Hand-over after the visit to the axis builder.

They make belt-driven handling axes and want a 1 kW AC servo motor under their own label, 20,000 a year. Some go out singly as spares, by parcel, to a technician who fits them the same day. Connectors damaged on the way are a regular cause of returns.

Ratings: 1 kW at 2000 rpm, 4.77 N m continuous, 14.3 N m peak, 3000 rpm maximum. Their amplifier is of the 200 V three-phase class and gives 5.3 A continuous, 15.9 A peak. Feedback is absolute, 18 bits a turn, and turns must still be counted with the power off, from the amplifier's 3.6 V battery. No brake. Load inertia reaches 150 kg cm², which may be at most 15 times the rotor's own.

Their machines fix the mounting: 130 mm square flange, 110 h7 spigot 3 mm high, four 9 mm holes on a 145 mm circle; shaft 24 h6 with 50 mm usable, its tip 55 mm out, a keyway for an 8 mm key, M8 thread in the end. Their cables fit an MS3102A18-10P power receptacle and a CM10-R10P encoder receptacle.

The belt pulls with 980 N at the shaft's tip, with up to 490 N of thrust. Bearings should last 15,000 h at 2000 rpm. Behind the mounting face there is 160 mm, and beside the axis 130 mm on the connector side, their own cable plugs not counted. At most 7.5 kg, because the motor often rides on another axis.

It runs in air up to 40 C, bolted to an aluminium plate of about 250 x 250 x 12 mm, and is hosed down: IP67, except where the shaft comes out. A technician must be able to change the encoder without opening the motor itself.

They will pay about 290 euros, so it should cost us no more than 170 to build.

We turn, mill, grind, wind, balance and paint in house. Regular suppliers cover sand, gravity and pressure casting, forging, extrusion, stamping, laser cutting, sintering, gears, moulding in plastic and rubber, plating and circuit boards.

**Design reasoning**

**What the numbers ask**

Two loads size this motor. The belt's 980 N acts 55 mm in front of the mounting face and sets shaft and bearings. The continuous 4.77 N m sets the copper and the way its heat leaves. The inertia rule adds a third demand: 150 / 15 means a rotor of at least 10 kg cm².

A stator bore of 81 mm and a stack of 44 mm fit the space. Rated torque then needs a shear of 4.77 / (2π × 0.0405² × 0.044) = 10.5 kPa in the air gap, and peak torque 31.5 kPa. That is reasonable for a closed motor cooled through its frame and flange.

**A winding that stays short**

A distributed winding runs smoothly, but its crossing end turns would stand about 15 mm further out at each end. The motor would grow from 140.5 to about 170 mm, and 160 is the limit. I use twelve teeth with one coil each, and eight poles. The cheeks that hold the coils stand only 10 mm above the stack.

Each coil has 43 turns of 0.95 mm wire, and four in series make a phase. That is about 24.5 m of wire, or 0.81 ohm hot, so the copper loses 3 × 5.3² × 0.81 = 68 W at rated current.

**Getting the copper in**

In a closed ring, a winding needle must pass the slot mouth and keep a lane free inside the slot. Loose segments wind well, but 88 sheets times twelve teeth are 1,056 pieces to line up. So each 0.5 mm sheet is stamped as a chain, sheared behind every slot, right through at one and up to a 0.75 mm hinge at the other eleven. The stack opens for winding, then closes and is welded. The slot mouth can stay at 3 mm.

Moulded PBT caps cover the tooth ends, and aramid paper lines the sides. The 24 coil ends go to pins soldered into one link board, which joins the phases and makes the star point. This replaces hand-made splices, which the price would not bear.

**A rotor heavy enough**

Two solid sintered cores, 72 mm outside and 35 mm in the bore, weigh 0.96 kg together and give 7.7 kg cm². With magnets, rings and shaft the rotor has 12.7. Halving the cores' share would leave 8.9, which is too little.

Each core carries eight neodymium magnets. Twelve teeth and eight poles cog 24 times a turn, every 15 degrees, so the two rows are offset by 7.5. One core, turned over, serves both rows and saves a tool. At 3000 rpm a 12.3 g magnet pulls outward with about 45 N. Glue holds it, and a glass band retains it if the glue fails. The running gap is 0.65 mm. Steel rings at both ends are drilled for balance.

**Carrying 980 N at the tip**

The bearing centres lie 73.5 mm apart, and the tip is 71.5 mm ahead of the front one. The front bearing sees 980 × 145 / 73.5 = 1,930 N, the rear one 950 N. A 6206 (20.3 kN) in front would last about 9,700 h at 2000 rpm. A 63/28 (26.7 kN) lasts (26.7 / 1.93)³ million turns, or 22,000 h. The rear 6204 lasts about as long.

The front bearing takes thrust both ways, between a shoulder and a circlip on the shaft and between a lip and the bearing cover in the housing. The rear one slides, preloaded by a wave washer. Rubbing seals would take about 0.12 N m, which is 25 W at 2000 rpm, so both bearings have non-contact seals.

The C45 shaft has its highest nominal stress at the inner end of its output keyway: 980 N × 41 mm / 1,090 mm³ = 37 MPa in bending. The 24 mm step and the circlip groove see 36 and 33. A notch factor of 3 makes at most 111 MPa; C45 bears about 240 in rotating bending.

**A housing that centres and cools**

Iron end shields would be stiff and cheap, but the 0.9 kg of aluminium castings would become 2.4 kg and the motor 8 kg. Both shields and the bearing cover are pressure die-cast in A380, which suits 20,000 a year and brings ribs, pockets and screw notches with the shot.

The frame between them is a 6063 extrusion. Cast, its 65 mm would need 1.7 mm of draft a side to be turned away. The stator is shrunk into it with 0.18 mm of interference, so the heat crosses metal to metal. This stretches the frame, so both registers are bored afterwards, from a mandrel in the stator's bore.

**Reading the angle**

A code disc fixed to the motor shaft would be simplest. But the rear bearing slides in its seat with 0.02 mm of play, and that much wander at the 14.5 mm track radius is 58 counts of 262,144. The encoder therefore has its own spindle in two small bonded bearings, and its disc is centred to 0.005 mm, or 14 counts.

A cross-slide coupling takes up the offset between the axes. Each fork of its slider is 0.12 mm wider across its two prongs than the slot it sits in, so it has no backlash. A magnet in the spindle's end lets a battery-fed sensor count turns.

**Current in, water out**

A power receptacle on the rear would add 22 mm and pass the 160 limit, so it stands on a die-cast box at the side. Three leads run from a keyed plug on the link board, and the earth lead from a lug on a bare milled pad. Their loop lets the receptacle be lifted out for soldering. Six wires join the encoder board to its own receptacle. No lead inside the motor moves in use.

O-rings of 1.5 mm cord on both registers are squeezed by a fifth, the 2 mm cord under the encoder cover by a quarter. Nitrile gaskets seal the box and receptacles.

**Order of building and service**

The wound stator goes into the hot frame, and the registers are bored. The balanced rotor is built into the front shield and enters the stator on a fixture. The rear shield follows, then plug, earth lug, box and power receptacle. The encoder is calibrated on the bench and fitted last, under its cover.

To change it, a technician removes six cover screws, one plug and three M3 screws. Those screws are unevenly spaced, so it goes back one way only. The angle offset must then be stored again.

**Against the brief**

- Continuous torque: to be tested; estimated 5.2 N m at 5.3 A.
- Peak torque: to be tested; estimated 14.7 N m at 15.9 A, of which losses take about 0.13 N m and leave 14.6. With 42 turns a coil it would be 14.4 − 0.13 = 14.27 N m, just short. The 43rd turn should fit if the layers nest: on each side of its tooth the coil has a room 8.1 mm long and 5.5 mm wide at the bore, 7.6 mm at the yoke. Wires about 1.04 mm thick with their enamel lie seven to a layer; six nested layers take 1.04 + 5 × 0.90 = 5.5 mm and hold 42, and the last wire lies on top near the yoke. Laid square, only 41 would go in. A trial winding must still prove it.
- 3000 rpm: to be tested; rated torque there needs an estimated 189 V. That is with the magnets at 85 C; at 20 C they are about 7% stronger and it can take up to 189 × 1.07 = 202 V, so the motor must also be tried cold on their amplifier. Above 200 V that must weaken the field, which the buyer has to confirm; fewer turns would cost the peak torque.
- Inertia: met, 12.7 kg cm², which allows 190 of load.
- Feedback: 18 bits and battery turn count prepared by disc, LED and magnet, but the sensor chips are not in the model yet; accuracy to be tested. Receptacle and chip pin numbers must be checked against data sheets before boards are ordered.
- No brake: met; the shaft is free with the power off.
- Mounting, shaft end and receptacles: met, with a 130 mm flange, spigot 110 h7 × 3, four 9 mm holes on 145 mm, shaft 24 h6 × 50, tip 55 mm out, 8 mm keyway and M8; the key itself comes from the user.
- Belt pull, thrust and life: met by calculation, 22,000 h against 15,000 under the belt pull alone. If 490 N of thrust and the 90 N preload act all the time, the front bearing carries 0.56 × 1.93 + 1.85 × 0.58 = 2.15 kN and lasts about 16,000 h, which leaves little margin.
- Length: met, 140.5 of 160 mm. Connector side: met, 113.7 of 130 mm with the cap on.
- Mass: met, 6.5 of 7.5 kg.
- Heat at 40 C: to be tested; estimated up to 114 C in the winding and 93 C on the encoder board, whose parts must be ordered for 105 C.
- IP67: to be tested. The signal gasket has 259 mm³ of rubber for a 249 mm³ recess, so a little must flow into the gap round the receptacle's tail; it should be cut from 20.8 to 20.2 mm outside, which leaves 230. The shaft passage is only a gap of about 0.75 mm a side. Hosed water can reach the front bearing there: unless the buyer's machine covers it, a shaft seal must be added. A pocket under the earth pad can hold water, outside the seals, and needs a drain.
- Encoder change: met; both shields stay on, but the rear bearing lies open through the pilot bore meanwhile, so it must be done in a dry, clean place.
- Parcel damage: to be tested. A cap covers each receptacle. The encoder's is a soft push-on one, a stock size for its 15.9 mm barrel; bare, that receptacle would rely on the carton alone. The carton is still to be designed, and must keep load off both receptacles.
- Cost: not costed; quotes must be held against the 170 euros before release. Die castings, one core and one end-cap tool for both ends, the link board and one M5 screw length for both shields serve it.

design.py (build123d, millimetres) builds the pieces and their assembly, and ends with product, the parts list, where each made piece names the folder of its shop programs. Part 1 of 3:

FILE: design.py
"""AC servo motor: 1 kW at 2000 rpm, 130 mm flange, 12 teeth, 8 poles, 18-bit absolute encoder, no brake.

Pieces are built along z, the motor's axis. A name that ends in _Z is a station: the depth behind the mounting face.
"""
from functools import cache
from math import atan2, ceil, cos, degrees, hypot, pi, radians, sin, sqrt, tan

from build123d import *


# Mounting face: 130 square, spigot 110 h7, PCD 145
FLANGE, FLANGE_T, FLANGE_CORNER_D, FLANGE_BLEND, FLANGE_DRAFT, FLANGE_EDGE = 130, 12, 164, 8, 3, 0.6
MOUNT_PCD, MOUNT_D = 145, 9
SPIGOT_D, SPIGOT_H, SPIGOT_BORE = 110, 3, 90
AXIS_H = FLANGE / 2
STOCK, LEAD_IN, CAST_DRAFT, CAST_FILLET = 0.5, 0.5, 1.5, 1.5
CORE_DRAFT = 3

# Body: four crowned sides between four corner channels
SIDE_W, CROWN, EAR_R, CHANNEL_R = 84, 1.7, 2, 12
PANEL_W, GROOVE_W, GROOVE_DEPTH, LAND_DROP, EDGE_R = 44, 8.5, 3.5, 0.9, 0.6
FRAME_Z, FRAME_L, REAR_L, MOTOR_L = 18, 65, 22, 140.5
REAR_Z = FRAME_Z + FRAME_L
BACK_Z = REAR_Z + REAR_L
PLATE_W, PLATE_L, PLATE_T, PLATE_Z = 25, 45, 0.2, 30.5

# Shield screws, M5, one a side like a pinwheel
TIE_PCD, FRONT_TIE_ANGLE, TIE_CLEAR = 136, 30, 5.5
NOTCH_W, NOTCH_DEPTH, COLLAR_STEP = 12.8, 9, 0.7
REAR_TIE_PCD, REAR_TIE_ANGLE, TIE_SINK_D, TIE_SINK_DEPTH, TIE_THREAD, TIE_DRILL = 132, 60, 9.525, 15, 13, 16  # counterbore 3/8 in
DOWEL_D, DOWEL_L, DOWEL_IN, DOWEL_PILOT, DOWEL_HOLE, DOWEL_PRESS = 5, 12, 7.5, 4.8, 8.5, 0.02  # it stops at the end of the reamed length
PIN_MOUTH = 0.56  # the radius of the chamfer on a dowel's hole, in diameters
FRONT_DOWEL_CORE_D, REAR_DOWEL_CORE_D, FRONT_DOWEL_CORE_L, REAR_DOWEL_CORE_L, TIE_CORE_D, SINK_CORE_D, MOUNT_CORE_D = 5.8, 6.1, 14.5, 5.5, 5.1, 9.1, 8.7  # cast holes, at their mouths
FRONT_DOWEL_ANGLE, REAR_DOWEL_ANGLE = 60, 120
# Pockets that keep the shields' walls even: in the lands (inner radius, from and to along the side, depth), and behind the flange's ears
LAND_WALL, LAND_CORNER, LAND_FILLET, PAD_LAND = 2.4, 1.3, 0.6, 30
FRONT_POCKET, FRONT_SLOT = (61.2, 17, 39.6, 14), (61.2, 17, 25.5, 12)
BACK_POCKET, SNOUT_POCKET, PAD_POCKET = (60, 15, 39.4, 14.5), (60, 22.5, 39.4, 14.5), (62.3, 21, 39.4, 8.5)
COLLAR_CHANNEL_R, EAR_RIM, EAR_LEDGE, EAR_BOSS_D, EAR_FLOOR = 10, 3.2, 0.2, 13, 7
RELIEF_PCD, RELIEF_ANGLE, RELIEF_D, RELIEF_L = 126, 36.5, 3.6, 10.5  # a cast hole beside each front screw and the dowel

# Registers, each with a 1.5 mm O-ring squeezed by a fifth
FRONT_BORE, STATOR_D, FRAME_RAW_BORE = 120, 122, 118.5
REGISTER_L, REGISTER_WALL = 5.5, 2.8
REGISTER_STOCK = 0.25  # the stack stretches the frame, so its registers are bored last, true to the stator's bore
BACK_BORE, REGISTER_PLAY = STATOR_D + 2 * REGISTER_STOCK, 0.02  # H7/j6, at its mean play
CORD, SEAL_AT, SEAL_W, SEAL_DEPTH = 1.5, 2, 2, 1.2
GASKET_T, GASKET_GAP, GASKET_PLAY = 1.5, 1.2, 0.3  # each gasket lies in a recess, and the screws clamp solid faces beside it

# Bearing cover
COVER_Z, COVER_D, COVER_T, COVER_EDGE = -2.5, 89.7, 8, 0.8
RECESS_D, RECESS_DEPTH, RECESS_DRAFT, PASSAGE_D = 44, 5, 10, 29.5
POCKET_R0, POCKET_R1, POCKET_DEPTH, POCKET_DRAFT, POCKET_CORNER, POCKET_FILLET = 27, 39.5, 4.5, 8, 2, 1.2
NARROW_RIB, WIDE_RIB = 5, 20
COVER_PCD, COVER_NOTCH_W, COVER_NOTCH_DRAFT = 76, 11.4, 6
COVER_LIP, COVER_NOSE_BORE, COVER_PLAY = 2, 61, 0.05
COVER_GAP = 0.2  # the cover stands off the shield, so that its screws clamp the bearing whatever its width
COVER_SEAT_Z = COVER_Z + COVER_T + COVER_GAP

# Bearings (bore, outside, width, outside of the inner ring)
# 980 N at the shaft's tip puts 1930 N on the 63/28 (C = 26.7 kN), which then lasts 22,000 h at 2000 rpm
B6328, B6204, B688 = (28, 68, 18, 41.5), (20, 47, 14, 28.6), (8, 16, 5, 10.6)
FRONT_BEARING_Z, REAR_BEARING_Z, BEARING_PRESS = 7.5, 83, 0.01  # shaft seats k5, clearance C3, non-contact seals
FRONT_LIP_Z, FRONT_LIP_T, FRONT_LIP_D = FRONT_BEARING_Z + B6328[2], 2.5, 60
WAVE_D, WAVE_BORE, WAVE_T, WAVE_GAP, WAVE_FREE, WAVE_SUNK, WAVES = 46.4, 37, 0.5, 2.5, 3.8, 0.3, 3

# Inside of the shields
HUB_WALL, WEB_T, RIB_T, RIB_TOP, BOSS_D, BOSS_TOP, FRONT_RIB_ANGLE = 3.8, 3.8, 3, 14.5, 8, 17, 22.5
REAR_FLOOR, REAR_WEB = REAR_BEARING_Z + B6204[2] + WAVE_GAP - REAR_Z, REAR_L - WEB_T
PAD_CORE_D, PAD_CORE_L, PAD_HOLES, PAD_HOLE_D, PAD_HOLE_L = 3.1, 8, [(57, 29.5), (50, 37)], 4.8, 12
REAR_HUB_OUT, REAR_RIB_H, HOOD_BOSS_H, BASE_BOSS_H, REAR_SLIDE_FIT = 1, 4, 7.4, 3, 0.02
M3_CLEAR, M3_THREAD, M3_DRILL = 3.4, 7.2, 8.7
M4_CLEAR, M4_THREAD, M4_DRILL = 4.5, 8.4, 10
EARTH_THREAD, EARTH_DRILL = 7.3, 8.9
HOOD_THREAD, HOOD_DRILL = 8, 9.5

# Stator: a chain of twelve hinged segments
TEETH, SHEET_T, SHEETS, STACK_Z = 12, 0.5, 88, 32
STACK_L = SHEETS * SHEET_T
SHRINK_FIT = 0.18  # 0.155 at least in the H6 bore: the frame grips up to 130 C, and holds over 300 N m at 90 C
FIRST_TOOTH, STATOR_BORE, TOOTH_W, SHOE_R, YOKE_R, SLOT_MOUTH, WELD_NOTCH_D = 15, 81, 10.5, 42.5, 51, 3, 2.4
HINGE_T, HINGE_RELIEF_D, SHEAR_W = 0.75, 2, 0.02
SEAM_ANGLE, SEAM_NOTCH_W, SEAM_NOTCH_R = 90, 4, 58.5  # the chain's ends meet in this notch, which also takes the shrinking fixture's key
PEG_R, PEG_T, PEG_W, PEG_L, PEG_PRESS, PEG_FOOT_T = 56.2, 1.6, 4, 3, 0.04, 1.2
PAPER_T, PAPER_OUT, PAPER_LAP, FLAP_GAP, COIL_GAP = 0.18, 2.5, 4, 0.1, 0.55  # gaps count from the slot's middle
SADDLE_H, SADDLE_R, SADDLE_WALL, CHEEK_H, INNER_CHEEK_T, OUTER_CHEEK_T, STANDOFF_D, STANDOFF_H = 3.5, 1, 1.6, 10, 1.8, 2.8, 2, 1.5
PIN_D, PIN_HOLE, PIN_L, PIN_IN, PIN_SPAN = 1.2, 1.19, 7.6, 3.6, 8
PIN_R = YOKE_R + OUTER_CHEEK_T / 2  # the soldered ends stay 3.2 clear of the rear shield
WIRE_D, TURNS = 0.95, 43

# Link board on the winding's pins, with its three-way socket
LINK_Z, LINK_D, LINK_BORE, LINK_T, LINK_HOLE = STACK_Z + STACK_L + CHEEK_H + STANDOFF_H, 109, 68, 1.6, 1.6
HEADER_X, HEADER_Y, HEADER_SIZE, HEADER_PITCH, HEADER_PIN_BACK, HEADER_HOLE = 48.5, 6, (12, 17.2, 8.6), 5.08, 10, 1.4
PHASE_PLUG_SIZE, PHASE_PLUG_IN, PHASE_PLUG_LIFT = (30, 15.2, 6), 8.3, 1.3

# Rotor
POLES, SKEW, CORE_D, CORE_BORE, CORE_PRESS = 8, 7.5, 72, 35, 0.03
CORE_L = STACK_L / 2
MAGNET_T, MAGNET_EDGE, MAGNET_SPAN, GLUE, BAND_T = 3.5, 1.7, 41, 0.05, 0.3
CORE_RIB_W, CORE_RIB_H = 2, 1
BALANCE_D, BALANCE_T = 68, 3
KEY_W, KEY_H, KEY_L, KEY_IN, HUB_KEYWAY = 10, 8, 40, 5, 3.3  # DIN 6885 A
COUNTER_W, COUNTER_DEPTH = 4, 1.4  # a groove opposite the keyway offsets what the key leaves unfilled
CLIP_T, CLIP_GROOVE_W, FRONT_GROOVE_D = 1.5, 1.6, 26.6  # DIN 471

# Shaft: end 24 h6 x 50
SHAFT_D, SHAFT_OUT, SHAFT_USABLE, COLLAR_D = 24, 55, 50, 27.7
KEYWAY_W, KEYWAY_DEPTH, KEYWAY_L, KEYWAY_FROM_TIP = 8, 4, 36, 5  # for a key DIN 6885 A 8 x 7
END_THREAD, END_THREAD_L, END_DRILL_L, END_CENTRE_D, STUB_CENTRE_D = 8, 20, 25, 9, 3
SEAT_Z = 1.5  # the bearing's seat begins with a fine step inside the cover's recess
SHOULDER_D, REAR_SHOULDER_D, REAR_SHOULDER_L = 40, 26, 1.2

# Cross-slide coupling
STUB_D, STUB_FLAT, BOND_PLAY = 8, 3.3, 0.03
HUB_D, HUB_L, HUB_NECK_D, HUB_NECK_L, HUB_SLOT_W, HUB_SLOT_DEPTH, HUB_MOUTH = 18, 8, 10.5, 2, 5, 3, 0.5
SLIDER_L, SLIDER_W, PRONG_T, PRONG_ROOT, PAD_L, END_PLAY = 16.6, 4.6, 1.5, 2.5, 1.5, 0.4
PRONG_PRELOAD = 0.12  # over a fork's two pads, 0.035 at least: each prong is bent 0.06 and presses with about 12 N, so the coupling has no backlash
HUB_Z = REAR_BEARING_Z + B6204[2]
SLIDER_Z = HUB_Z + HUB_L + END_PLAY
SPINDLE_BEARING_Z = SLIDER_Z + END_PLAY + HUB_L
SPINDLE_BEARING_PITCH = B688[2] + 0.5
SPINDLE_SEAT_L = SPINDLE_BEARING_PITCH + B688[2]
SPINDLE_Z = SPINDLE_BEARING_Z + SPINDLE_SEAT_L

# Encoder
PILOT_D, PILOT_L, PILOT_PLAY, BASE_D, BASE_T, BASE_PCD = 30, 2.5, 0.03, 56, 3, 66
BASE_ANGLES = (45, 180, 315)  # uneven, so that the encoder goes on one way only
CHAMBER_D, BASE_WALL, BASE_LIP_T, BASE_LIP_D = 21, 3, 1.3, 13.5
NECK_L, TABLE_D, TABLE_T, DISC_D, DISC_BORE, DISC_T, TRACK_R = 1.7, 18, 1.5, 33, 10, 1, 14.5
DISC_FLOAT = 0.4  # room to push the tracks true to 0.005 on the running spindle before the glue is cured
TURN_MAGNET_D, TURN_MAGNET_T = 6, 2.5
DISC_Z = SPINDLE_Z + NECK_L + TABLE_T
ARRAY_T, READ_GAP = 0.9, 0.5  # light within 1.5 degrees blurs the 0.044 slits by 0.013 over this gap
BOARD_Z, BOARD_D, BOARD_T, BOARD_PCD, BOARD_ANGLE, BOARD_HOLE = DISC_Z + DISC_T + READ_GAP + ARRAY_T, 56, 1.6, 48, 90, 2.7
BOARD_PIN_D, BOARD_PIN_L, BOARD_PIN_IN, BOARD_PIN_PILOT, BOARD_PIN_HOLE_L, BOARD_PIN_HOLE, BOARD_PIN_ANGLES = 2.5, 6, 3.5, 2.3, 4.5, 2.55, (30, 150)
POST_D, POST_THREAD, POST_DRILL = 6, 5.5, 7
LED_FLANGE_D, LED_CAN_D, LED_CAN_H, LED_LENS_D, LED_LENS_H = 5.4, 4.7, 4.5, 4, 1.3  # TO-46 with a collimating lens
LED_ANGLE, LED_Z, LED_SEAT_D, LED_SLOT_W, LED_PITCH, LED_LEG, LED_LEG_R, LED_DROP, LED_HOLE = 270, DISC_Z - 7, 5.5, 4.4, 2.54, 0.5, 21, 2.5, 0.9
LED_POST_D, LED_POST_H = 8.5, 4
SOCKET_X, SOCKET_SIZE, SOCKET_PITCH, PLUG_OUT, PLUG_GRIP = 22, (4, 10.8, 4.3), 1.25, 2.5, 0.02  # JST GH, six ways

# Encoder cover and its receptacle
HOOD_Z, HOOD_D, HOOD_WALL, HOOD_DRAFT, HOOD_EDGE = BACK_Z, 83, 2.5, 1.5, 4
HOOD_H = MOTOR_L - HOOD_Z
HOOD_RIM, HOOD_RIM_T, HOOD_PCD, HOOD_EAR_D, SNOUT_SCREW_X, SNOUT_SCREW_Y = 3.5, 4, 94, 10, 49, 24
HOOD_CORD, HOOD_GROOVE_AT, HOOD_GROOVE_W, HOOD_GROOVE_DEPTH = 2, 0.5, 2.7, 1.5  # the cord is squeezed by a quarter
SLEEVE_D, SLEEVE_PRESS, SLEEVE_FLANGE_D, SLEEVE_FLANGE_T, SLEEVE_OUT, SLEEVE_SEAT_D = 5, 0.05, 8, 0.8, 1.2, 5.3
SNOUT_X, SNOUT_W, SNOUT_WALL, SIGNAL_H, SNOUT_RIB_T, SNOUT_RIB_L, SNOUT_PILOT, SNOUT_PILOT_L = 60, 37, 3, 18.5, 4.6, 9.5, 1.8, 8
SIGNAL = dict(flange=26, thick=2.5, pitch=20, hole=2.6, barrel=15.9, length=16.7, bore=13, tail=14, tail_l=5, pin=0.8, cup=1.4, cup_l=3)
RECEPTACLE_KEY_ANGLE = 180  # in both receptacles the key lies on the side of the motor's shaft end
SIGNAL_CONTACTS = [(x, y) for x, ys in ((-2.6, (-3, 0, 3)), (0, (-4.5, -1.5, 1.5, 4.5)), (2.6, (-3, 0, 3))) for y in ys]  # CM10-R10P: pins 1 to 10, in rows from the key
SIGNAL_GASKET = 20.8
SIGNAL_CAP_L, SIGNAL_CAP_WALL = 12.7, 1

# Power receptacle MS3102A18-10P (thread 1 1/8-18 UNEF) and its cap
POWER_Z, POWER_DROP, POWER_TIP = 80, 11.5, 112.5
POWER = dict(flange=35, thick=3.2, pitch=27, hole=3.2, barrel=28.6, length=19, bore=24, tail=25.4, tail_l=7, pin=2.4, cup=3.6, cup_l=4)
POWER_CONTACT_R = 5.6  # insert 18-10: pins A to D run clockwise from the key, which lies between D and A
POWER_CONTACTS = [tuple(Vector(POWER_CONTACT_R, 0).rotate(Axis.Z, RECEPTACLE_KEY_ANGLE - angle))[:2] for angle in range(45, 360, 90)]
CAP_L, CAP_WALL, CAP_RIM_D, CAP_RIM_T, CAP_PLAY, CAP_GRIP, CAP_DRAFT = 17, 1.2, 34, 2, 0.2, 0.3, 0.6

# Terminal box
BOX_X = FLANGE / 2 + GASKET_GAP
BOX_H = POWER_TIP - POWER["length"] - POWER["thick"] - BOX_X
BOX_W, BOX_BORE, BOX_FLOOR, BOX_CORNER, FOOT_CORNER, POWER_GASKET = 38, 30, 3, 7, 4, 33.4
BOX_CORE_PITCH, BOX_CORE_D, BOX_CORE_H = 27.6, 4.6, 12
FOOT_W, FOOT_L, FOOT_T, FOOT_Z, FOOT_SCREW_Z, FOOT_SCREW_SPAN, SPOT_D, SPOT_DEPTH = 57.6, 21, 4, 94, 96.5, 48.4, 9.525, 0.4
WELL_W, WELL_L, WELL_H, WELL_Z, WELL_R, WELL_WALL = 31.8, 12.6, 13, 93.3, 2.5, 3  # the room over the plug and the earth screw
WINDOW_W, WINDOW_L, WINDOW_Z, WINDOW_R, WINDOW_X = 19.5, 10.5, 93.7, 2, 53
EARTH_Y, EARTH_Z, LUG_D, LUG_T, LUG_REACH, LUG_BARREL_D, LUG_H = 22.7, 95, 8, 0.8, 6.2, 3.4, 6
LEAD_D, PAD_BOSS_X = 2, 51.5

# Screws: thread -> head diameter, head height, key or recess; spring washers DIN 7980 and toothed washers DIN 6798 A: bore, outside, height
CAP_HEADS = {3: (5.5, 3, 2.5), 4: (7, 4, 3), 5: (8.5, 5, 4)}
PAN_HEADS = {2.2: (4.2, 1.8, 2.2), 2.5: (5, 2.1, 2.6), 3: (5.6, 2.4, 3), 4: (8, 3.1, 4.2)}
SPRING_WASHERS = {3: (3.1, 5.6, 1), 4: (4.1, 7, 1.2), 5: (5.1, 8.8, 1.6)}
TOOTHED_WASHERS = {3: (3.2, 6, 0.6), 4: (4.3, 8, 0.8)}

UP = (Align.CENTER, Align.CENTER, Align.MIN)
DOWN = (Align.CENTER, Align.CENTER, Align.MAX)
OUTWARD = (Align.MIN, Align.CENTER)


def polar(radius, angle):
    return radius * cos(radians(angle)), radius * sin(radians(angle))


def circle_of(pcd, count, first):
    return [polar(pcd / 2, first + k * 360 / count) for k in range(count)]


def square_of(pitch):
    return [(sx * pitch / 2, sy * pitch / 2) for sx, sy in ((1, 1), (-1, 1), (-1, -1), (1, -1))]


def lean(height, draft=CAST_DRAFT):
    return height * tan(radians(draft))


def outline(corners, plane=Plane.XY):
    """A closed sketch through corners (x, y) or (x, y, radius)."""
    with BuildSketch(plane) as sketch:
        with BuildLine():
            Polyline([c[:2] for c in corners], close=True)
        make_face()
        for corner in corners:
            if len(corner) == 3:
                fillet(sketch.vertices().sort_by_distance((*corner[:2], 0))[0], corner[2])
    return sketch.sketch


def section(corners):
    """Half a section through the axis, corners (r, z), for revolve."""
    return outline(corners, Plane.XZ)


def drafted(sketch, root, tip, draft):
    """The sketch, laid at z = root and extruded to z = tip, narrowing by the draft."""
    with BuildPart() as part:
        for face in sketch.faces():
            extrude(face if face.normal_at().Z > 0 else -face, amount=abs(tip - root), taper=draft)
        if tip < root:
            mirror(about=Plane.XY, mode=Mode.REPLACE)
    return Pos(0, 0, root) * part.part


def rounded(shape, end, radius):
    """The shape with the edges of its lowest (end = 0) or highest (end = -1) face rounded."""
    with BuildPart() as part:
        add(shape)
        fillet(part.edges().group_by(Axis.Z)[end], radius)
    return part.part


def bars(radius, length, width, count, first=0, corner=0):
    """A sketch of radial bars that start at that radius."""
    with BuildSketch() as sketch:
        with PolarLocations(radius, count, first):
            RectangleRounded(length, width, corner, align=OUTWARD) if corner else Rectangle(length, width, align=OUTWARD)
    return sketch.sketch


def tongues(radius, length, width, count, first=0):
    """A sketch of radial slots; one round end lies on that radius, the other length further out."""
    with BuildSketch() as sketch:
        with PolarLocations(radius + length / 2, count, first):
            SlotCenterToCenter(abs(length), width)
    return sketch.sketch


def bored(d, depth, point=140):
    """The room of a drilled hole that runs from the origin toward -z."""
    with BuildPart() as hole:
        revolve(section([(0, 0), (d / 2, 0), (d / 2, -depth), (0, -depth - d / 2 / tan(radians(point / 2)))]), Axis.Z)
    return hole.part


TAP_DRILL = {2.5: 2.05, 3: 2.5, 4: 3.3, 5: 4.2, 8: 6.8}


def tapped(d, thread, depth):
    """The room of a blind tapped hole that runs from the origin toward -z."""
    with BuildPart() as hole:
        add(bored(TAP_DRILL[d], depth))
        Cylinder(d / 2, thread, align=DOWN)
    return hole.part


def cored(d, depth, draft=CORE_DRAFT):
    """The room of a cast hole that runs from the origin toward -z."""
    with BuildPart() as hole:
        Cone(d / 2 - lean(depth, draft), d / 2, depth, align=DOWN)
    return hole.part


def dowel_hole(d, pilot, reamed, depth):
    """The room of a drilled hole that is reamed for a pressed pin as far as the pin goes."""
    with BuildPart() as hole:
        add(bored(pilot, depth))
        Cylinder((d - DOWEL_PRESS) / 2, reamed, align=DOWN)
        Cone(0, d * PIN_MOUTH, d * PIN_MOUTH, align=DOWN)
    return hole.part


def from_front(z):
    """The plane at z for holes that are drilled toward +z."""
    return Location((0, 0, z), (0, 180, 0))


def holes_from_front(points, z):
    return [Pos(x, y) * from_front(z) for x, y in points]


def holes_from_back(points, z):
    return [Pos(x, y, z) for x, y in points]


def body_outline(half, pad=0, channel=CHANNEL_R):
    """The shields' outline: crowned sides and corner channels; pad: how far a flat for the terminal box stands out on +x."""
    w = SIDE_W / 2
    with BuildSketch() as sketch:
        with BuildLine():
            for turn in (0, 90, 180, 270):
                spot = lambda x, y: Vector(x, y).rotate(Axis.Z, turn)
                ThreePointArc(spot(half - CROWN, -w), spot(half, 0), spot(half - CROWN, w))
                Polyline(spot(half - CROWN, w), spot(w, w), spot(w, half - CROWN))
        make_face()
        if pad:
            with BuildLine():
                Polyline((w, w), (half + pad, w), (half + pad, POWER_DROP - FOOT_W / 2), (w, POWER_DROP - FOOT_W / 2 - (half + pad - w)), close=True)
            make_face()
        fillet([v for v in sketch.vertices() if max(abs(v.X), abs(v.Y)) < w + 1], channel)
        fillet([v for v in sketch.vertices() if abs(min(abs(v.X), abs(v.Y)) - w) < 0.01 and max(abs(v.X), abs(v.Y)) > half - 2 * CROWN], EAR_R)
    return sketch.sketch


def register_corners(bore, z, way):
    """The turned profile of a register with its O-ring groove, from its root at z to its tip."""
    r, floor = (bore - REGISTER_PLAY) / 2, bore / 2 - SEAL_DEPTH
    steps = [(r, 0), (r, SEAL_AT), (floor, SEAL_AT), (floor, SEAL_AT + SEAL_W), (r, SEAL_AT + SEAL_W), (r, REGISTER_L - LEAD_IN), (r - LEAD_IN, REGISTER_L)]
    return [(radius, z + way * along) for radius, along in steps]


# ---------------------------------------------------------------- housing

FRONT_TIES = circle_of(TIE_PCD, 4, FRONT_TIE_ANGLE)
REAR_TIES = circle_of(REAR_TIE_PCD, 4, REAR_TIE_ANGLE)
MOUNT_HOLES = circle_of(MOUNT_PCD, 4, 45)
COVER_SCREWS = circle_of(COVER_PCD, 4, 45)
HOOD_EARS, SNOUT_EARS = circle_of(HOOD_PCD, 5, 0)[1:], [(SNOUT_SCREW_X, side * SNOUT_SCREW_Y) for side in (1, -1)]
HOOD_SCREWS = HOOD_EARS + SNOUT_EARS
BASE_SCREWS = [polar(BASE_PCD / 2, angle) for angle in BASE_ANGLES]
BOARD_SCREWS, BOARD_PINS = circle_of(BOARD_PCD, 3, BOARD_ANGLE), [polar(BOARD_PCD / 2, angle) for angle in BOARD_PIN_ANGLES]
FRONT_DOWEL, REAR_DOWEL = polar(TIE_PCD / 2, FRONT_DOWEL_ANGLE), polar(TIE_PCD / 2, REAR_DOWEL_ANGLE)
FOOT_SCREWS = [POWER_DROP - FOOT_SCREW_SPAN / 2, POWER_DROP + FOOT_SCREW_SPAN / 2]
CLEAR_R = FLANGE_CORNER_D / 2 + 2


def pocket(plan, depth, angle):
    """The room of a blind cast pocket that runs from z = 0 toward -z."""
    with BuildPart() as room:
        extrude(plan, amount=depth, dir=(0, 0, -1))
        draft(room.faces() - room.faces().filter_by(Axis.Z), Plane.XY, -angle)
        fillet(room.edges().group_by(Axis.Z)[0], LAND_FILLET)
    return room.part


def land_core(angle, half, sizes):
    """A pocket that follows the crown in the land at that angle."""
    (radius, start, end, depth), crown = sizes, ((SIDE_W / 2) ** 2 + CROWN ** 2) / 2 / CROWN
    with BuildSketch() as plan:
        with Locations((half - crown, 0)):
            Circle(crown - LAND_WALL)
        with Locations((0, start)):
            Rectangle(FLANGE, end - start, align=Align.MIN, mode=Mode.INTERSECT)
        Circle(radius, mode=Mode.SUBTRACT)
        fillet(plan.vertices(), LAND_CORNER)
    room = pocket(plan.sketch, depth, 2)
    return Rot(0, 0, round(angle / 90) * 90) * (room.mirror(Plane.XZ) if angle % 90 > 45 else room)


def flange_outline(inset=0):
    with BuildSketch() as flange:
        Rectangle(FLANGE - 2 * inset, FLANGE - 2 * inset)
        Circle(FLANGE_CORNER_D / 2 - inset, mode=Mode.INTERSECT)
        fillet(flange.vertices(), FLANGE_BLEND - inset)
    return flange.sketch


def ear_core():
    """The horseshoe pocket behind one corner of the flange; the rim and the bolt's boss keep the full thickness"""
    with BuildSketch() as plan:
        with Locations((SIDE_W / 2 + EAR_LEDGE, SIDE_W / 2 + EAR_LEDGE)):
            RectangleRounded(FLANGE, FLANGE, COLLAR_CHANNEL_R - EAR_LEDGE, align=Align.MIN)
        Rectangle(FLANGE - 2 * EAR_RIM, FLANGE - 2 * EAR_RIM, mode=Mode.INTERSECT)
        Circle(FLANGE_CORNER_D / 2 - EAR_RIM, mode=Mode.INTERSECT)
        add(tongues(MOUNT_PCD / 2, EAR_BOSS_D, EAR_BOSS_D, 1, 45), mode=Mode.SUBTRACT)
        fillet([v for v in plan.vertices() if max(v.X, v.Y) > FLANGE / 2 - 2 * EAR_RIM], LAND_CORNER)
    return Pos(0, 0, FLANGE_T) * pocket(plan.sketch, FLANGE_T - EAR_FLOOR, CORE_DRAFT)


def front_notches():
    """The room of the four U-shaped notches in which the shield screws are sunk."""
    with BuildSketch() as notches:
        with Locations([Pos(x, y) * Rot(0, 0, 90 * k) * Pos(NOTCH_W / 2, 0) for k, (x, y) in enumerate(FRONT_TIES)]):
            SlotCenterToCenter(NOTCH_W, NOTCH_W)
    return rounded(drafted(notches.sketch, -2 * STOCK, NOTCH_DEPTH, 2), -1, CAST_FILLET)


@cache
def front_shield_casting():
    tip, ring = FRAME_Z + REGISTER_L + STOCK, FRONT_BORE / 2 - REGISTER_WALL
    hub, hub_end, collar = B6328[1] / 2 + HUB_WALL, FRONT_LIP_Z + FRONT_LIP_T, FLANGE / 2 - COLLAR_STEP
    web, step, nose, joint = COVER_SEAT_Z + WEB_T, SPIGOT_BORE / 2 + HUB_WALL, -SPIGOT_H - STOCK, FRAME_Z + STOCK
    with BuildPart() as room:  # the ribbed hollow behind the flange
        revolve(section([(hub, hub_end), (hub + lean(hub_end - web), web, 2), (step, web, CAST_FILLET), (step + lean(web, 3), WEB_T, 2),
                         (ring - lean(tip), WEB_T, 2), (ring, tip), (ring, hub_end)]), Axis.Z)
        for plan, top in ((bars(B6328[1] / 2, (FRONT_BORE - B6328[1]) / 2, RIB_T + 1, 8, FRONT_RIB_ANGLE), RIB_TOP), (tongues(COVER_PCD / 2, -BOSS_D, BOSS_D + 1, 4, 45), BOSS_TOP)):
            add(rounded(drafted(plan, 0, top, 2), -1, 1.2), mode=Mode.SUBTRACT)
            fillet(room.edges(Select.NEW), CAST_FILLET)
    with BuildPart() as casting:
        add(drafted(flange_outline(), -STOCK, FLANGE_T, FLANGE_DRAFT))
        add(drafted(body_outline(collar, channel=COLLAR_CHANNEL_R), FLANGE_T, joint, 2))
        spigot, register = SPIGOT_D / 2 + STOCK, FRONT_BORE / 2 + STOCK
        revolve(section([(0, nose), (spigot, nose), (spigot + lean(SPIGOT_H, 3), 0), (register + lean(REGISTER_L, 2), FRAME_Z), (register, tip), (step, tip), (step, hub_end), (0, hub_end)]), Axis.Z)
        add(room.part, mode=Mode.SUBTRACT)
        recess, bore, lip = SPIGOT_BORE / 2 - STOCK, B6328[1] / 2 - STOCK, FRONT_LIP_D / 2
        revolve(section([(0, nose), (recess, nose), (recess - lean(COVER_T, 2.5), COVER_SEAT_Z - STOCK, 0.8), (bore, COVER_SEAT_Z - STOCK),
                         (bore - lean(FRONT_LIP_Z - COVER_SEAT_Z), FRONT_LIP_Z - STOCK, 0.8), (lip, FRONT_LIP_Z - STOCK), (lip + lean(FRONT_LIP_T, 5), hub_end), (0, hub_end)]), Axis.Z, mode=Mode.SUBTRACT)
        add(front_notches(), mode=Mode.SUBTRACT)
        with Locations((0, 0, joint)):
            add([land_core(FRONT_DOWEL_ANGLE + 90 * k, collar, FRONT_POCKET) for k in (1, 2, 3)], mode=Mode.SUBTRACT)
            add([land_core(angle, collar, FRONT_SLOT) for angle in (FRONT_DOWEL_ANGLE, *range(FRONT_TIE_ANGLE, 360, 90))], mode=Mode.SUBTRACT)
        with PolarLocations(0, 4):
            add(ear_core(), mode=Mode.SUBTRACT)
        reliefs = [*circle_of(RELIEF_PCD, 4, RELIEF_ANGLE), polar(RELIEF_PCD / 2, 90 - RELIEF_ANGLE)]
        for d, points, z, depth in ((FRONT_DOWEL_CORE_D, [FRONT_DOWEL], joint, FRONT_DOWEL_CORE_L), (TIE_CORE_D, FRONT_TIES, joint, joint - NOTCH_DEPTH),
                                    (MOUNT_CORE_D, MOUNT_HOLES, FLANGE_T, FLANGE_T + STOCK), (RELIEF_D, reliefs, joint, RELIEF_L)):
            with Locations(holes_from_back(points, z)):
                add(cored(d, depth), mode=Mode.SUBTRACT)
    return casting.part


FRONT_FACE = [(FRONT_LIP_D / 2, FRONT_LIP_Z), (B6328[1] / 2, FRONT_LIP_Z), (B6328[1] / 2, COVER_SEAT_Z + LEAD_IN), (B6328[1] / 2 + LEAD_IN, COVER_SEAT_Z), (SPIGOT_BORE / 2, COVER_SEAT_Z),
              (SPIGOT_BORE / 2, -SPIGOT_H + 0.3), (SPIGOT_BORE / 2 + 0.3, -SPIGOT_H), (SPIGOT_D / 2 - LEAD_IN, -SPIGOT_H), (SPIGOT_D / 2, -SPIGOT_H + LEAD_IN), (SPIGOT_D / 2, 0)]


def make_front_shield():
    past = FRONT_LIP_Z + FRONT_LIP_T
    with BuildPart() as shield:
        add(front_shield_casting())
        revolve(section([(0, FRONT_LIP_Z), *FRONT_FACE[1:], (CLEAR_R, 0), (CLEAR_R, -2 * SPIGOT_H), (0, -2 * SPIGOT_H)]), Axis.Z, mode=Mode.SUBTRACT)
        inside = FRONT_BORE / 2 - 2 * REGISTER_WALL
        revolve(section([(CLEAR_R, FRAME_Z), *register_corners(FRONT_BORE, FRAME_Z, 1), (inside, FRAME_Z + REGISTER_L), (inside, past), (CLEAR_R, past)]), Axis.Z, mode=Mode.SUBTRACT)
        with BuildPart(mode=Mode.SUBTRACT):  # the chamfer round the mounting face
            Cylinder(CLEAR_R, FLANGE_EDGE + STOCK, align=UP)
            add(drafted(flange_outline(-STOCK), FLANGE_EDGE + STOCK, 0, 45), mode=Mode.SUBTRACT)
        with Locations(MOUNT_HOLES):
            Hole(MOUNT_D / 2)
        with Locations(FRONT_TIES):
            Hole(TIE_CLEAR / 2)
        with Locations(holes_from_front(COVER_SCREWS, COVER_SEAT_Z)):
            add(tapped(3, M3_THREAD, M3_DRILL), mode=Mode.SUBTRACT)
    return shield.part


NOSE_END = FRONT_BEARING_Z - COVER_Z


@cache
def bearing_cover_casting():
    rim, nose, relief = COVER_D / 2, B6328[1] / 2 + STOCK, COVER_NOSE_BORE / 2
    back, lip, passage = COVER_T + STOCK, RECESS_DEPTH + COVER_LIP, PASSAGE_D / 2 - STOCK
    with BuildPart() as pocket:
        with BuildSketch() as shape:
            Circle(POCKET_R1)
            Circle(POCKET_R0, mode=Mode.SUBTRACT)
            apex = NARROW_RIB / 2 + WIDE_RIB / sqrt(2)
            add(outline([(apex, NARROW_RIB / 2), (COVER_D, NARROW_RIB / 2), (COVER_D, NARROW_RIB / 2 + COVER_D - apex)]), mode=Mode.INTERSECT)
            fillet(shape.vertices(), POCKET_CORNER)
        extrude(amount=POCKET_DEPTH, taper=POCKET_DRAFT)
        fillet(pocket.edges().group_by(Axis.Z)[-1], POCKET_FILLET)
        mirror(about=Plane.XZ)
    with BuildPart() as casting:
        revolve(section([(passage, RECESS_DEPTH), (RECESS_D / 2 - lean(RECESS_DEPTH, RECESS_DRAFT), RECESS_DEPTH, 1), (RECESS_D / 2, 0, 0.5), (rim - lean(back), 0, COVER_EDGE),
                         (rim, back), (nose + lean(NOSE_END - COVER_T, 5), back, 0.8), (nose, NOSE_END + STOCK), (relief, NOSE_END + STOCK),
                         (relief - lean(NOSE_END - lip, 6), lip, CAST_FILLET), (passage + lean(COVER_LIP, 6), lip)]), Axis.Z)
        with PolarLocations(0, 4):
            add(pocket.part, mode=Mode.SUBTRACT)
        fillet([e for e in casting.edges().group_by(Axis.Z)[0] if POCKET_R0 - 1 < (e @ 0.5).length < POCKET_R1 + 1], 0.5)
        add(rounded(drafted(tongues(COVER_PCD / 2, COVER_NOTCH_W, COVER_NOTCH_W, 4, 45), 0, RECESS_DEPTH, COVER_NOTCH_DRAFT), -1, POCKET_FILLET), mode=Mode.SUBTRACT)
    return casting.part


COVER_BACK = [((B6328[1] - COVER_PLAY) / 2 - LEAD_IN, NOSE_END), ((B6328[1] - COVER_PLAY) / 2, NOSE_END - LEAD_IN), ((B6328[1] - COVER_PLAY) / 2, COVER_T)]


def make_bearing_cover():
    """Its nose clamps the outer ring of the front bearing against the shield's lip."""
    with BuildPart() as cover:
        add(bearing_cover_casting())
        revolve(section([(0, NOSE_END), *COVER_BACK, (COVER_D, COVER_T), (COVER_D, NOSE_END + 2), (0, NOSE_END + 2)]), Axis.Z, mode=Mode.SUBTRACT)
        Hole(PASSAGE_D / 2)
        with Locations(COVER_SCREWS):
            Hole(M3_CLEAR / 2)
    return cover.part


def frame_corners():
    """The extrusion's outline: on each side a flat panel between two grooves and two sloping lands."""
    half, w, panel = FLANGE / 2, SIDE_W / 2, PANEL_W / 2
    eighth = [(half, panel, EDGE_R), (half - GROOVE_DEPTH, panel, EDGE_R), (half - GROOVE_DEPTH, panel + GROOVE_W, EDGE_R), (half - LAND_DROP, panel + GROOVE_W, EDGE_R), (half - CROWN, w, EAR_R)]
    quarter = [*eighth, (w, w, CHANNEL_R), *[(y, x, r) for x, y, r in reversed(eighth)]]
    return [(c * x - s * y, s * x + c * y, r) for c, s in ((1, 0), (0, 1), (-1, 0), (0, -1)) for x, y, r in quarter]


def mouth_corners(bore, z, way):
    """The bored profile that takes a shield's register, from the frame's end at z inward."""
    steps = [(bore / 2 + LEAD_IN, 0), (bore / 2, 1), (bore / 2, REGISTER_L), (bore / 2 - REGISTER_STOCK, REGISTER_L)]
    return [(radius, z + way * along) for radius, along in steps]


FRONT_MOUTH, BACK_MOUTH = mouth_corners(FRONT_BORE, 0, 1), mouth_corners(BACK_BORE, FRAME_L, -1)
STATOR_STOP = [(FRONT_BORE / 2 - REGISTER_STOCK, STACK_Z - FRAME_Z), (STATOR_D / 2, STACK_Z - FRAME_Z)]
FRAME_BORE = [*FRONT_MOUTH, *STATOR_STOP, *BACK_MOUTH[::-1]]


def make_frame():
    with BuildPart() as frame:
        extrude(outline(frame_corners()), amount=FRAME_L, dir=(0, 0, 1))
        revolve(section([(0, 0), *FRAME_BORE, (0, FRAME_L)]), Axis.Z, mode=Mode.SUBTRACT)  # the stator stops on the step
        with Locations(holes_from_front(FRONT_TIES, 0) + holes_from_back(REAR_TIES, FRAME_L)):
            add(tapped(5, TIE_THREAD, TIE_DRILL), mode=Mode.SUBTRACT)
        with Locations(holes_from_front([FRONT_DOWEL], 0) + holes_from_back([REAR_DOWEL], FRAME_L)):
            add(dowel_hole(DOWEL_D, DOWEL_PILOT, DOWEL_IN, DOWEL_HOLE), mode=Mode.SUBTRACT)
    return frame.part


PAD_FACE = Plane.YZ.offset(FLANGE / 2)  # the terminal box's seat
PAD_SCREWS, PAD_EARTH = [(y, FOOT_SCREW_Z - REAR_Z) for y in FOOT_SCREWS], (EARTH_Y, EARTH_Z - REAR_Z)


@cache
def rear_room():
    """The ribbed hollow of the rear shield"""
    tip, ring = -REGISTER_L - STOCK, STATOR_D / 2 - REGISTER_WALL
    hub, hub_end = B6204[1] / 2 + HUB_WALL, -REAR_HUB_OUT - STOCK
    standing = lambda plan, height: rounded(drafted(plan, REAR_WEB + 1, REAR_WEB - height, CORE_DRAFT), 0, 1)
    with BuildSketch() as ribs:
        for x, y in HOOD_EARS:
            add(bars(B6204[1] / 2, (STATOR_D - B6204[1]) / 2, RIB_T + 0.5, 1, degrees(atan2(y, x))))
    with BuildSketch() as hood_bosses:
        with Locations(HOOD_EARS):
            Circle(BOSS_D / 2 + 0.3)
        for x, y in SNOUT_EARS:
            add(tongues(hypot(x, y), BOSS_D, BOSS_D + 0.6, 1, degrees(atan2(y, x))))
    with BuildSketch() as base_bosses:
        for angle in BASE_ANGLES:
            add(tongues(BASE_PCD / 2, -BOSS_D - 1, BOSS_D - 1, 1, angle))
    pad_boss = Pos(0, FOOT_SCREWS[0]) * bars(PAD_BOSS_X, 2 * BOSS_D, BOSS_D - 0.5, 1, corner=2)
    with BuildPart() as room:
        revolve(section([(0, tip), (ring, tip), (ring - lean(REAR_WEB - tip), REAR_WEB, 2), (hub + lean(REAR_WEB - hub_end), REAR_WEB, 2), (hub, hub_end), (0, hub_end)]), Axis.Z)
        for plan, height in ((ribs.sketch, REAR_RIB_H), (base_bosses.sketch, BASE_BOSS_H), (hood_bosses.sketch, HOOD_BOSS_H), (pad_boss, REAR_WEB + REAR_Z - FOOT_SCREW_Z + 3.5)):
            add(standing(plan, height), mode=Mode.SUBTRACT)
            fillet(room.edges(Select.NEW), 0.9)
    return room.part


@cache
def rear_window():
    """The room of the window for the phase plug, and of the leads for the pad's three threads"""
    with BuildPart() as window:
        with BuildSketch(PAD_FACE.offset(STOCK)):
            with Locations((HEADER_Y, WINDOW_Z - REAR_Z)):
                RectangleRounded(WINDOW_W, WINDOW_L, WINDOW_R)
        extrude(amount=WINDOW_X - FLANGE / 2, taper=CORE_DRAFT)
        with Locations([PAD_FACE.location * Pos(y, z, STOCK) for y, z in (*PAD_SCREWS, PAD_EARTH)]):
            add(cored(PAD_CORE_D, PAD_CORE_L, 2))
    return window.part


@cache
def rear_shield_casting():
    tip, hub_end, back = -REGISTER_L - STOCK, -REAR_HUB_OUT - STOCK, REAR_L + STOCK
    with BuildPart() as casting:
        add(drafted(body_outline(FLANGE / 2, 2 * STOCK), -STOCK, back, 1.2))
        split(bisect_by=PAD_FACE.offset(STOCK), keep=Keep.BOTTOM)
        with Locations((0, 0, tip)):
            Cone(BACK_BORE / 2 + STOCK, BACK_BORE / 2 + STOCK + lean(REGISTER_L, 2), REGISTER_L, align=UP)
        add(rear_room(), mode=Mode.SUBTRACT)
        add(rear_window(), mode=Mode.SUBTRACT)
        bore, pilot = B6204[1] / 2 - STOCK, PILOT_D / 2 - STOCK
        revolve(section([(0, hub_end), (bore, hub_end), (bore - lean(REAR_FLOOR - hub_end), REAR_FLOOR - STOCK, 0.8), (pilot, REAR_FLOOR - STOCK),
                         (pilot - lean(back - REAR_FLOOR, 4), back), (0, back)]), Axis.Z, mode=Mode.SUBTRACT)
        add(Pos(0, 0, -STOCK) * mirror(land_core(PAD_LAND, FLANGE / 2, PAD_POCKET), Plane.XY, mode=Mode.PRIVATE), mode=Mode.SUBTRACT)
        with Locations((0, 0, back)):
            lands = (*range(REAR_TIE_ANGLE, 360, 90), *range(REAR_DOWEL_ANGLE, 360, 90))
            add([land_core(angle, FLANGE / 2, SNOUT_POCKET if angle == 360 - PAD_LAND else BACK_POCKET) for angle in lands], mode=Mode.SUBTRACT)
        with Locations(holes_from_front([REAR_DOWEL], -STOCK)):
            add(cored(REAR_DOWEL_CORE_D, REAR_DOWEL_CORE_L), mode=Mode.SUBTRACT)
        for d, points, z, depth in ((SINK_CORE_D, REAR_TIES, back, TIE_SINK_DEPTH), (TIE_CORE_D, REAR_TIES, back - TIE_SINK_DEPTH, back + STOCK - TIE_SINK_DEPTH), (PAD_HOLE_D, PAD_HOLES, back, PAD_HOLE_L)):
            with Locations(holes_from_back(points, z)):
                add(cored(d, depth), mode=Mode.SUBTRACT)
    return casting.part


REAR_SEAT_R = (B6204[1] + REAR_SLIDE_FIT) / 2
REAR_BORE = [(REAR_SEAT_R + LEAD_IN, -REAR_HUB_OUT), (REAR_SEAT_R, LEAD_IN - REAR_HUB_OUT), (REAR_SEAT_R, REAR_FLOOR), (PILOT_D / 2, REAR_FLOOR), (PILOT_D / 2, REAR_L - LEAD_IN), (PILOT_D / 2 + LEAD_IN, REAR_L)]


def make_rear_shield():
    with BuildPart() as shield:
        add(rear_shield_casting())
        ahead, inside = -REGISTER_L - 2, STATOR_D / 2 - 2 * REGISTER_WALL
        revolve(section([(CLEAR_R, 0), *register_corners(BACK_BORE, 0, -1), (inside, -REGISTER_L), (inside, -REAR_HUB_OUT), *REAR_BORE,
                         (CLEAR_R, REAR_L), (CLEAR_R, REAR_L + 2), (0, REAR_L + 2), (0, ahead), (CLEAR_R, ahead)]), Axis.Z, mode=Mode.SUBTRACT)
        with Locations(holes_from_back(REAR_TIES, REAR_L)):
            CounterBoreHole(TIE_CLEAR / 2, TIE_SINK_D / 2, TIE_SINK_DEPTH)
        with Locations(holes_from_back(BASE_SCREWS, REAR_L)):
            Hole(3 / 2, WEB_T + BASE_BOSS_H + 1)
        with Locations(holes_from_back(HOOD_SCREWS, REAR_L)):
            add(tapped(3, HOOD_THREAD, HOOD_DRILL), mode=Mode.SUBTRACT)
            Hole(SLEEVE_SEAT_D / 2, SLEEVE_OUT)
        split(bisect_by=PAD_FACE, keep=Keep.BOTTOM)  # milled and kept free of paint: the earth lug and the box lie on bare metal
        with Locations([PAD_FACE.location * Pos(*p) for p in PAD_SCREWS]):
            add(tapped(4, M4_THREAD, M4_DRILL), mode=Mode.SUBTRACT)
        with Locations(PAD_FACE.location * Pos(*PAD_EARTH)):
            add(tapped(4, EARTH_THREAD, EARTH_DRILL), mode=Mode.SUBTRACT)
    return shield.part


BOX_SCREWS = [(FOOT_SCREW_Z - POWER_Z, side * FOOT_SCREW_SPAN / 2) for side in (1, -1)]


def well_outline(grow=0):
    with BuildSketch() as sketch:
        with Locations((WELL_Z - POWER_Z, 0)):
            RectangleRounded(WELL_L + 2 * grow, WELL_W + 2 * grow, WELL_R + grow)
    return sketch.sketch


def box_well():
    return rounded(drafted(well_outline(), 0, WELL_H, 2.7), -1, 1)


@cache
def terminal_box_casting():
    """Its z points out of the motor's side and its x to the rear."""
    with BuildPart() as casting:
        with BuildSketch():
            RectangleRounded(BOX_W, BOX_W, BOX_CORNER)
        extrude(amount=BOX_H, taper=1.2)
        add(rounded(drafted(well_outline(WELL_WALL), 0, WELL_H + WELL_WALL, CAST_DRAFT), -1, 2))
        with BuildSketch():
            with Locations((FOOT_Z - POWER_Z, 0)):
                RectangleRounded(FOOT_L, FOOT_W, FOOT_CORNER)
        extrude(amount=FOOT_T, taper=3)
        with BuildSketch(mode=Mode.PRIVATE) as soles:  # they stand on the shield, either side of the gasket
            with Locations((FOOT_Z - POWER_Z, 0)):
                RectangleRounded(FOOT_L, FOOT_W, FOOT_CORNER)
                Rectangle(FOOT_W, BOX_W + 2 * GASKET_PLAY, mode=Mode.SUBTRACT)
        add(drafted(soles.sketch, 0, -GASKET_GAP, 5))
        seat, recess = BOX_H - GASKET_GAP, POWER_GASKET / 2 + GASKET_PLAY
        revolve(section([(0, BOX_FLOOR), (BOX_BORE / 2 - lean(seat - BOX_FLOOR, 2), BOX_FLOOR, 1), (BOX_BORE / 2, seat), (recess - lean(GASKET_GAP, 5), seat), (recess, BOX_H), (0, BOX_H)]), Axis.Z, mode=Mode.SUBTRACT)
        add(box_well(), mode=Mode.SUBTRACT)
        with Locations(holes_from_front([p for p in square_of(BOX_CORE_PITCH) if p[0] < 0], 0)):  # the front corners are cored out under the screws
            add(cored(BOX_CORE_D, BOX_CORE_H), mode=Mode.SUBTRACT)
    return casting.part

def make_terminal_box():
    """The receptacle's face and the spot-faced seats of its own screws are kept free of paint, so that box and receptacle are earthed."""
    with BuildPart() as box:
        add(terminal_box_casting())
        with Locations(BOX_SCREWS):
            Hole(M4_CLEAR / 2)
        with Locations(holes_from_back(BOX_SCREWS, FOOT_T)):
            Cylinder(SPOT_D / 2, SPOT_DEPTH, align=DOWN, mode=Mode.SUBTRACT)
        with Locations(holes_from_back(square_of(POWER["pitch"]), BOX_H)):
            add(tapped(3, M3_THREAD, M3_DRILL), mode=Mode.SUBTRACT)
    return box.part


def make_connector_cap():
    """A shipping cap; only a bead in its soft mouth grips the crests of the 1 1/8-18 UNEF thread. Its closed end is at z = 0."""
    bore, bead = (POWER["barrel"] + CAP_PLAY) / 2, (POWER["barrel"] - CAP_GRIP) / 2
    mouth = bore + lean(CAP_L, CAP_DRAFT)
    with BuildPart() as cap:
        revolve(section([(0, 0), (bore, 0), (mouth, 2.4 - CAP_L), (bead, 1.2 - CAP_L), (bead, 0.7 - CAP_L), (mouth, -CAP_L), (mouth + CAP_WALL - 0.2, -CAP_L), (mouth + CAP_WALL, CAP_WALL - CAP_RIM_T),
                         (CAP_RIM_D / 2, CAP_WALL - CAP_RIM_T), (CAP_RIM_D / 2 - lean(CAP_RIM_T, 3), CAP_WALL, 0.8), (0, CAP_WALL)]), Axis.Z)
    return cap.part


def make_nameplate():
    with BuildPart() as plate:
        with BuildSketch():
            RectangleRounded(PLATE_W, PLATE_L, 1.5)
        extrude(amount=PLATE_T)
    return plate.part


# ---------------------------------------------------------------- stator

PITCH = 360 / TEETH


def slot_edge(radius, gap):
    """How far from a tooth's middle a piece may reach at that radius, if it stays gap short of the slot's middle."""
    return radius * tan(radians(PITCH / 2)) - gap


def on_tooth(u, v):
    """A point u along and v across the tooth beside the slot that lies along +x."""
    return tuple(Vector(u, v).rotate(Axis.Z, -PITCH / 2))[:2]


def slot_corners():
    """One slot, lying along +x, open to the bore."""
    mouth = slot_edge(SHOE_R, SLOT_MOUTH / 2 / cos(radians(PITCH / 2)))
    side = [(STATOR_BORE / 2 - 2, -SLOT_MOUTH / 2), on_tooth(SHOE_R, mouth), on_tooth(SHOE_R, TOOTH_W / 2), on_tooth(YOKE_R, TOOTH_W / 2)]
    return [*side, (YOKE_R / cos(radians(PITCH / 2)), 0), *[(x, -y) for x, y in reversed(side)]]


WELD_NOTCHES = circle_of(STATOR_D, TEETH, FIRST_TOOTH)
STACK_R = (STATOR_D + SHRINK_FIT) / 2
HINGE_R = STACK_R - HINGE_T - HINGE_RELIEF_D / 2
HINGE_RELIEFS = circle_of(2 * HINGE_R, TEETH, SEAM_ANGLE)[1:]
SEAM_NOTCH = [(x, side * SEAM_NOTCH_W / 2) for x, side in ((SEAM_NOTCH_R, 1), (SEAM_NOTCH_R, -1), (STATOR_D / 2 + 0.6, -1), (STATOR_D / 2 + 0.6, 1))]
PEG_HOLE = [(PEG_R + sx * PEG_T / 2, sy * PEG_W / 2) for sx, sy in ((1, 1), (-1, 1), (-1, -1), (1, -1))]


def make_stator_lamination():
    """The yoke is sheared behind each slot, up to a thin hinge: the stack opens into a chain for winding, and is closed and welded after it."""
    with BuildPart() as sheet:
        with BuildSketch():
            Circle(STACK_R)
            Circle(STATOR_BORE / 2, mode=Mode.SUBTRACT)
            with PolarLocations(0, TEETH, SEAM_ANGLE):
                add(outline(slot_corners()), mode=Mode.SUBTRACT)
            add(bars(YOKE_R, HINGE_R - YOKE_R, SHEAR_W, TEETH, SEAM_ANGLE), mode=Mode.SUBTRACT)
            with Locations(HINGE_RELIEFS):
                Circle(HINGE_RELIEF_D / 2, mode=Mode.SUBTRACT)
            with PolarLocations(0, 1, SEAM_ANGLE):
                add(outline(SEAM_NOTCH), mode=Mode.SUBTRACT)
            with Locations(WELD_NOTCHES):
                Circle(WELD_NOTCH_D / 2, mode=Mode.SUBTRACT)
            with PolarLocations(0, TEETH, FIRST_TOOTH):
                add(outline(PEG_HOLE), mode=Mode.SUBTRACT)
        extrude(amount=SHEET_T)
    return sheet.part


COIL_R0, COIL_R1, COIL_CORE = SHOE_R + PAPER_T, YOKE_R - PAPER_T, TOOTH_W / 2 + PAPER_T
PIN_SPOTS = [(PIN_R, -PIN_SPAN / 2), (PIN_R, PIN_SPAN / 2)]
ON_TOOTH = [Rot(0, 0, FIRST_TOOTH + k * PITCH) for k in range(TEETH)]
COIL_PINS = [tuple((tooth * Pos(*p)).position)[:2] for tooth in ON_TOOTH for p in PIN_SPOTS]


def make_slot_liner():
    """Paper on one side of the tooth that lies along +x. It stands past the stack, and its flaps lap over the coil to part it from the next phase."""
    edge = lambda radius, gap: (radius, slot_edge(radius, gap))
    over, under, lap = FLAP_GAP + PAPER_T, COIL_GAP - PAPER_T, SHOE_R + PAPER_LAP
    outside = [edge(lap, under), edge(SHOE_R, under), (SHOE_R, TOOTH_W / 2), (YOKE_R, TOOTH_W / 2), edge(YOKE_R, FLAP_GAP), edge(SHOE_R, FLAP_GAP)]
    inside = [edge(lap, COIL_GAP), edge(COIL_R0, COIL_GAP), (COIL_R0, COIL_CORE), (COIL_R1, COIL_CORE), edge(COIL_R1, over), edge(SHOE_R, over)]
    with BuildPart() as liner:
        extrude(outline(outside + inside[::-1]), amount=STACK_L / 2 + PAPER_OUT, both=True)
    return liner.part


def make_insulator():
    """A tooth's end cap, held by a peg in the yoke; the tooth lies along +x and its end face at z = 0."""
    edge = lambda radius, side=1: (radius, side * slot_edge(radius, COIL_GAP))
    front, back, heel = SHOE_R - INNER_CHEEK_T, YOKE_R + OUTER_CHEEK_T, PIN_SPAN / 2 + OUTER_CHEEK_T
    with BuildPart() as insulator:
        add(drafted(outline([edge(front, -1), edge(SHOE_R, -1), edge(SHOE_R), edge(front)]), 0, CHEEK_H, 1))
        add(drafted(outline([edge(YOKE_R, -1), edge(YOKE_R + 1.2, -1), (back, -heel), (back, heel), edge(YOKE_R + 1.2), edge(YOKE_R)]), 0, CHEEK_H, 0.6))
        crest = TOOTH_W / 2 - lean(SADDLE_H, 0.6)
        saddle = outline([(-TOOTH_W / 2, 0), (TOOTH_W / 2, 0), (crest, SADDLE_H, SADDLE_R), (-crest, SADDLE_H, SADDLE_R)], Plane.YZ.offset(SHOE_R - 0.5))
        extrude(saddle, amount=YOKE_R - SHOE_R + 1, dir=(1, 0, 0))
        add(drafted(bars(SHOE_R, YOKE_R - SHOE_R, TOOTH_W - 2 * SADDLE_WALL, 1, corner=1), 0, SADDLE_H - SADDLE_WALL, 2), mode=Mode.SUBTRACT)
        add(drafted(bars(PIN_R, PEG_R + PEG_T / 2 + 0.4 - PIN_R, PEG_W + 2, 1, corner=0.5), 0, PEG_FOOT_T, 2))
        with Locations((PEG_R, 0)):
            Box(PEG_T + PEG_PRESS, PEG_W + PEG_PRESS, PEG_L, align=DOWN)
        chamfer(insulator.edges().group_by(Axis.Z)[0], 0.4)
        with Locations((PIN_R, 0, CHEEK_H)):  # the link board rests on this
            Cone(STANDOFF_D / 2, STANDOFF_D / 2 - 0.1, STANDOFF_H, align=UP)
        with Locations(holes_from_back(PIN_SPOTS, CHEEK_H)):
            Cylinder(PIN_HOLE / 2, PIN_IN, align=DOWN, mode=Mode.SUBTRACT)
    return insulator.part


def make_coil():
    """The winding of one tooth, laid tight on its liners, with its two ends wrapped round the pins; z = 0 is the middle of the stack."""
    top = STACK_L / 2 + CHEEK_H
    with BuildPart() as coil:
        for radius, short in ((COIL_R0, 2), (COIL_R1, 0.2)):
            with BuildSketch(Plane.YZ.offset(radius)):
                RectangleRounded(2 * slot_edge(radius, COIL_GAP), 2 * (top - short), slot_edge(radius, COIL_GAP) - COIL_CORE)
        loft()
        with BuildSketch(Plane.YZ):
            RectangleRounded(2 * COIL_CORE, STACK_L + 2 * SADDLE_H, SADDLE_R)
        extrude(amount=STATOR_D, mode=Mode.SUBTRACT)
        with BuildSketch(Plane.XY.offset(top)):
            with Locations(PIN_SPOTS):
                Circle(PIN_D / 2 + WIRE_D)
                with Locations((-OUTER_CHEEK_T / 2, 0)):
                    SlotCenterToCenter(OUTER_CHEEK_T, WIRE_D)
                Circle(PIN_D / 2 + 0.02, mode=Mode.SUBTRACT)
        extrude(amount=WIRE_D)
        with Locations([(x - OUTER_CHEEK_T, y, top) for x, y in PIN_SPOTS]):
            Cylinder(WIRE_D / 2, 2, align=DOWN)
    return coil.part


HEADER_PINS = [(HEADER_X - HEADER_PIN_BACK, HEADER_Y + k * HEADER_PITCH) for k in (-1, 0, 1)]


def make_link_board():
    """Its copper joins the four coils of each phase and makes the star point."""
    with BuildPart() as board:
        Cylinder(LINK_D / 2, LINK_T, align=UP)
        Hole(LINK_BORE / 2)
        with Locations(COIL_PINS):
            Hole(LINK_HOLE / 2)
        with Locations(HEADER_PINS):
            Hole(HEADER_HOLE / 2)
    return board.part


def phase_plug_outline(play):
    """The plug's section where it bottoms in its socket, with the rib that keys it."""
    _, width, height = PHASE_PLUG_SIZE
    w, low, high = width / 2 + play, PHASE_PLUG_LIFT - play, PHASE_PLUG_LIFT + height + play
    return outline([(-w, low), (w, low), (w, high), (2 + play, high), (2 + play, high + 0.6), (-2 - play, high + 0.6), (-2 - play, high), (-w, high)], Plane.YZ.offset(-PHASE_PLUG_IN))


def make_phase_socket():
    """Its mouth is at x = 0 and looks toward +x."""
    with BuildPart() as socket:
        Box(*HEADER_SIZE, align=(Align.MAX, Align.CENTER, Align.MIN))
        extrude(phase_plug_outline(0), amount=PHASE_PLUG_IN, dir=(1, 0, 0), mode=Mode.SUBTRACT)
        with Locations([(x - HEADER_X, y - HEADER_Y) for x, y in HEADER_PINS]):
            Cylinder(PIN_D / 2, LINK_T + 1, align=DOWN)
    return socket.part


def make_phase_plug():
    with BuildPart() as plug:
        extrude(phase_plug_outline(PLUG_GRIP), amount=PHASE_PLUG_SIZE[0], dir=(1, 0, 0))
        chamfer(plug.faces().sort_by(Axis.X)[0].edges().filter_by(lambda edge: edge.length > 5.8), 0.4)
    return plug.part


def make_pin(d, length):
    with BuildPart() as pin:
        Cylinder(d / 2, length, align=UP)
        chamfer(pin.edges().filter_by(GeomType.CIRCLE), d / 10)
    return pin.part


# ---------------------------------------------------------------- rotor

STUB_L = HUB_L - HUB_SLOT_DEPTH - 0.2
KEYWAY_Z, KEY_Z = KEYWAY_FROM_TIP + KEYWAY_L / 2 - SHAFT_OUT, STACK_Z + STACK_L / 2
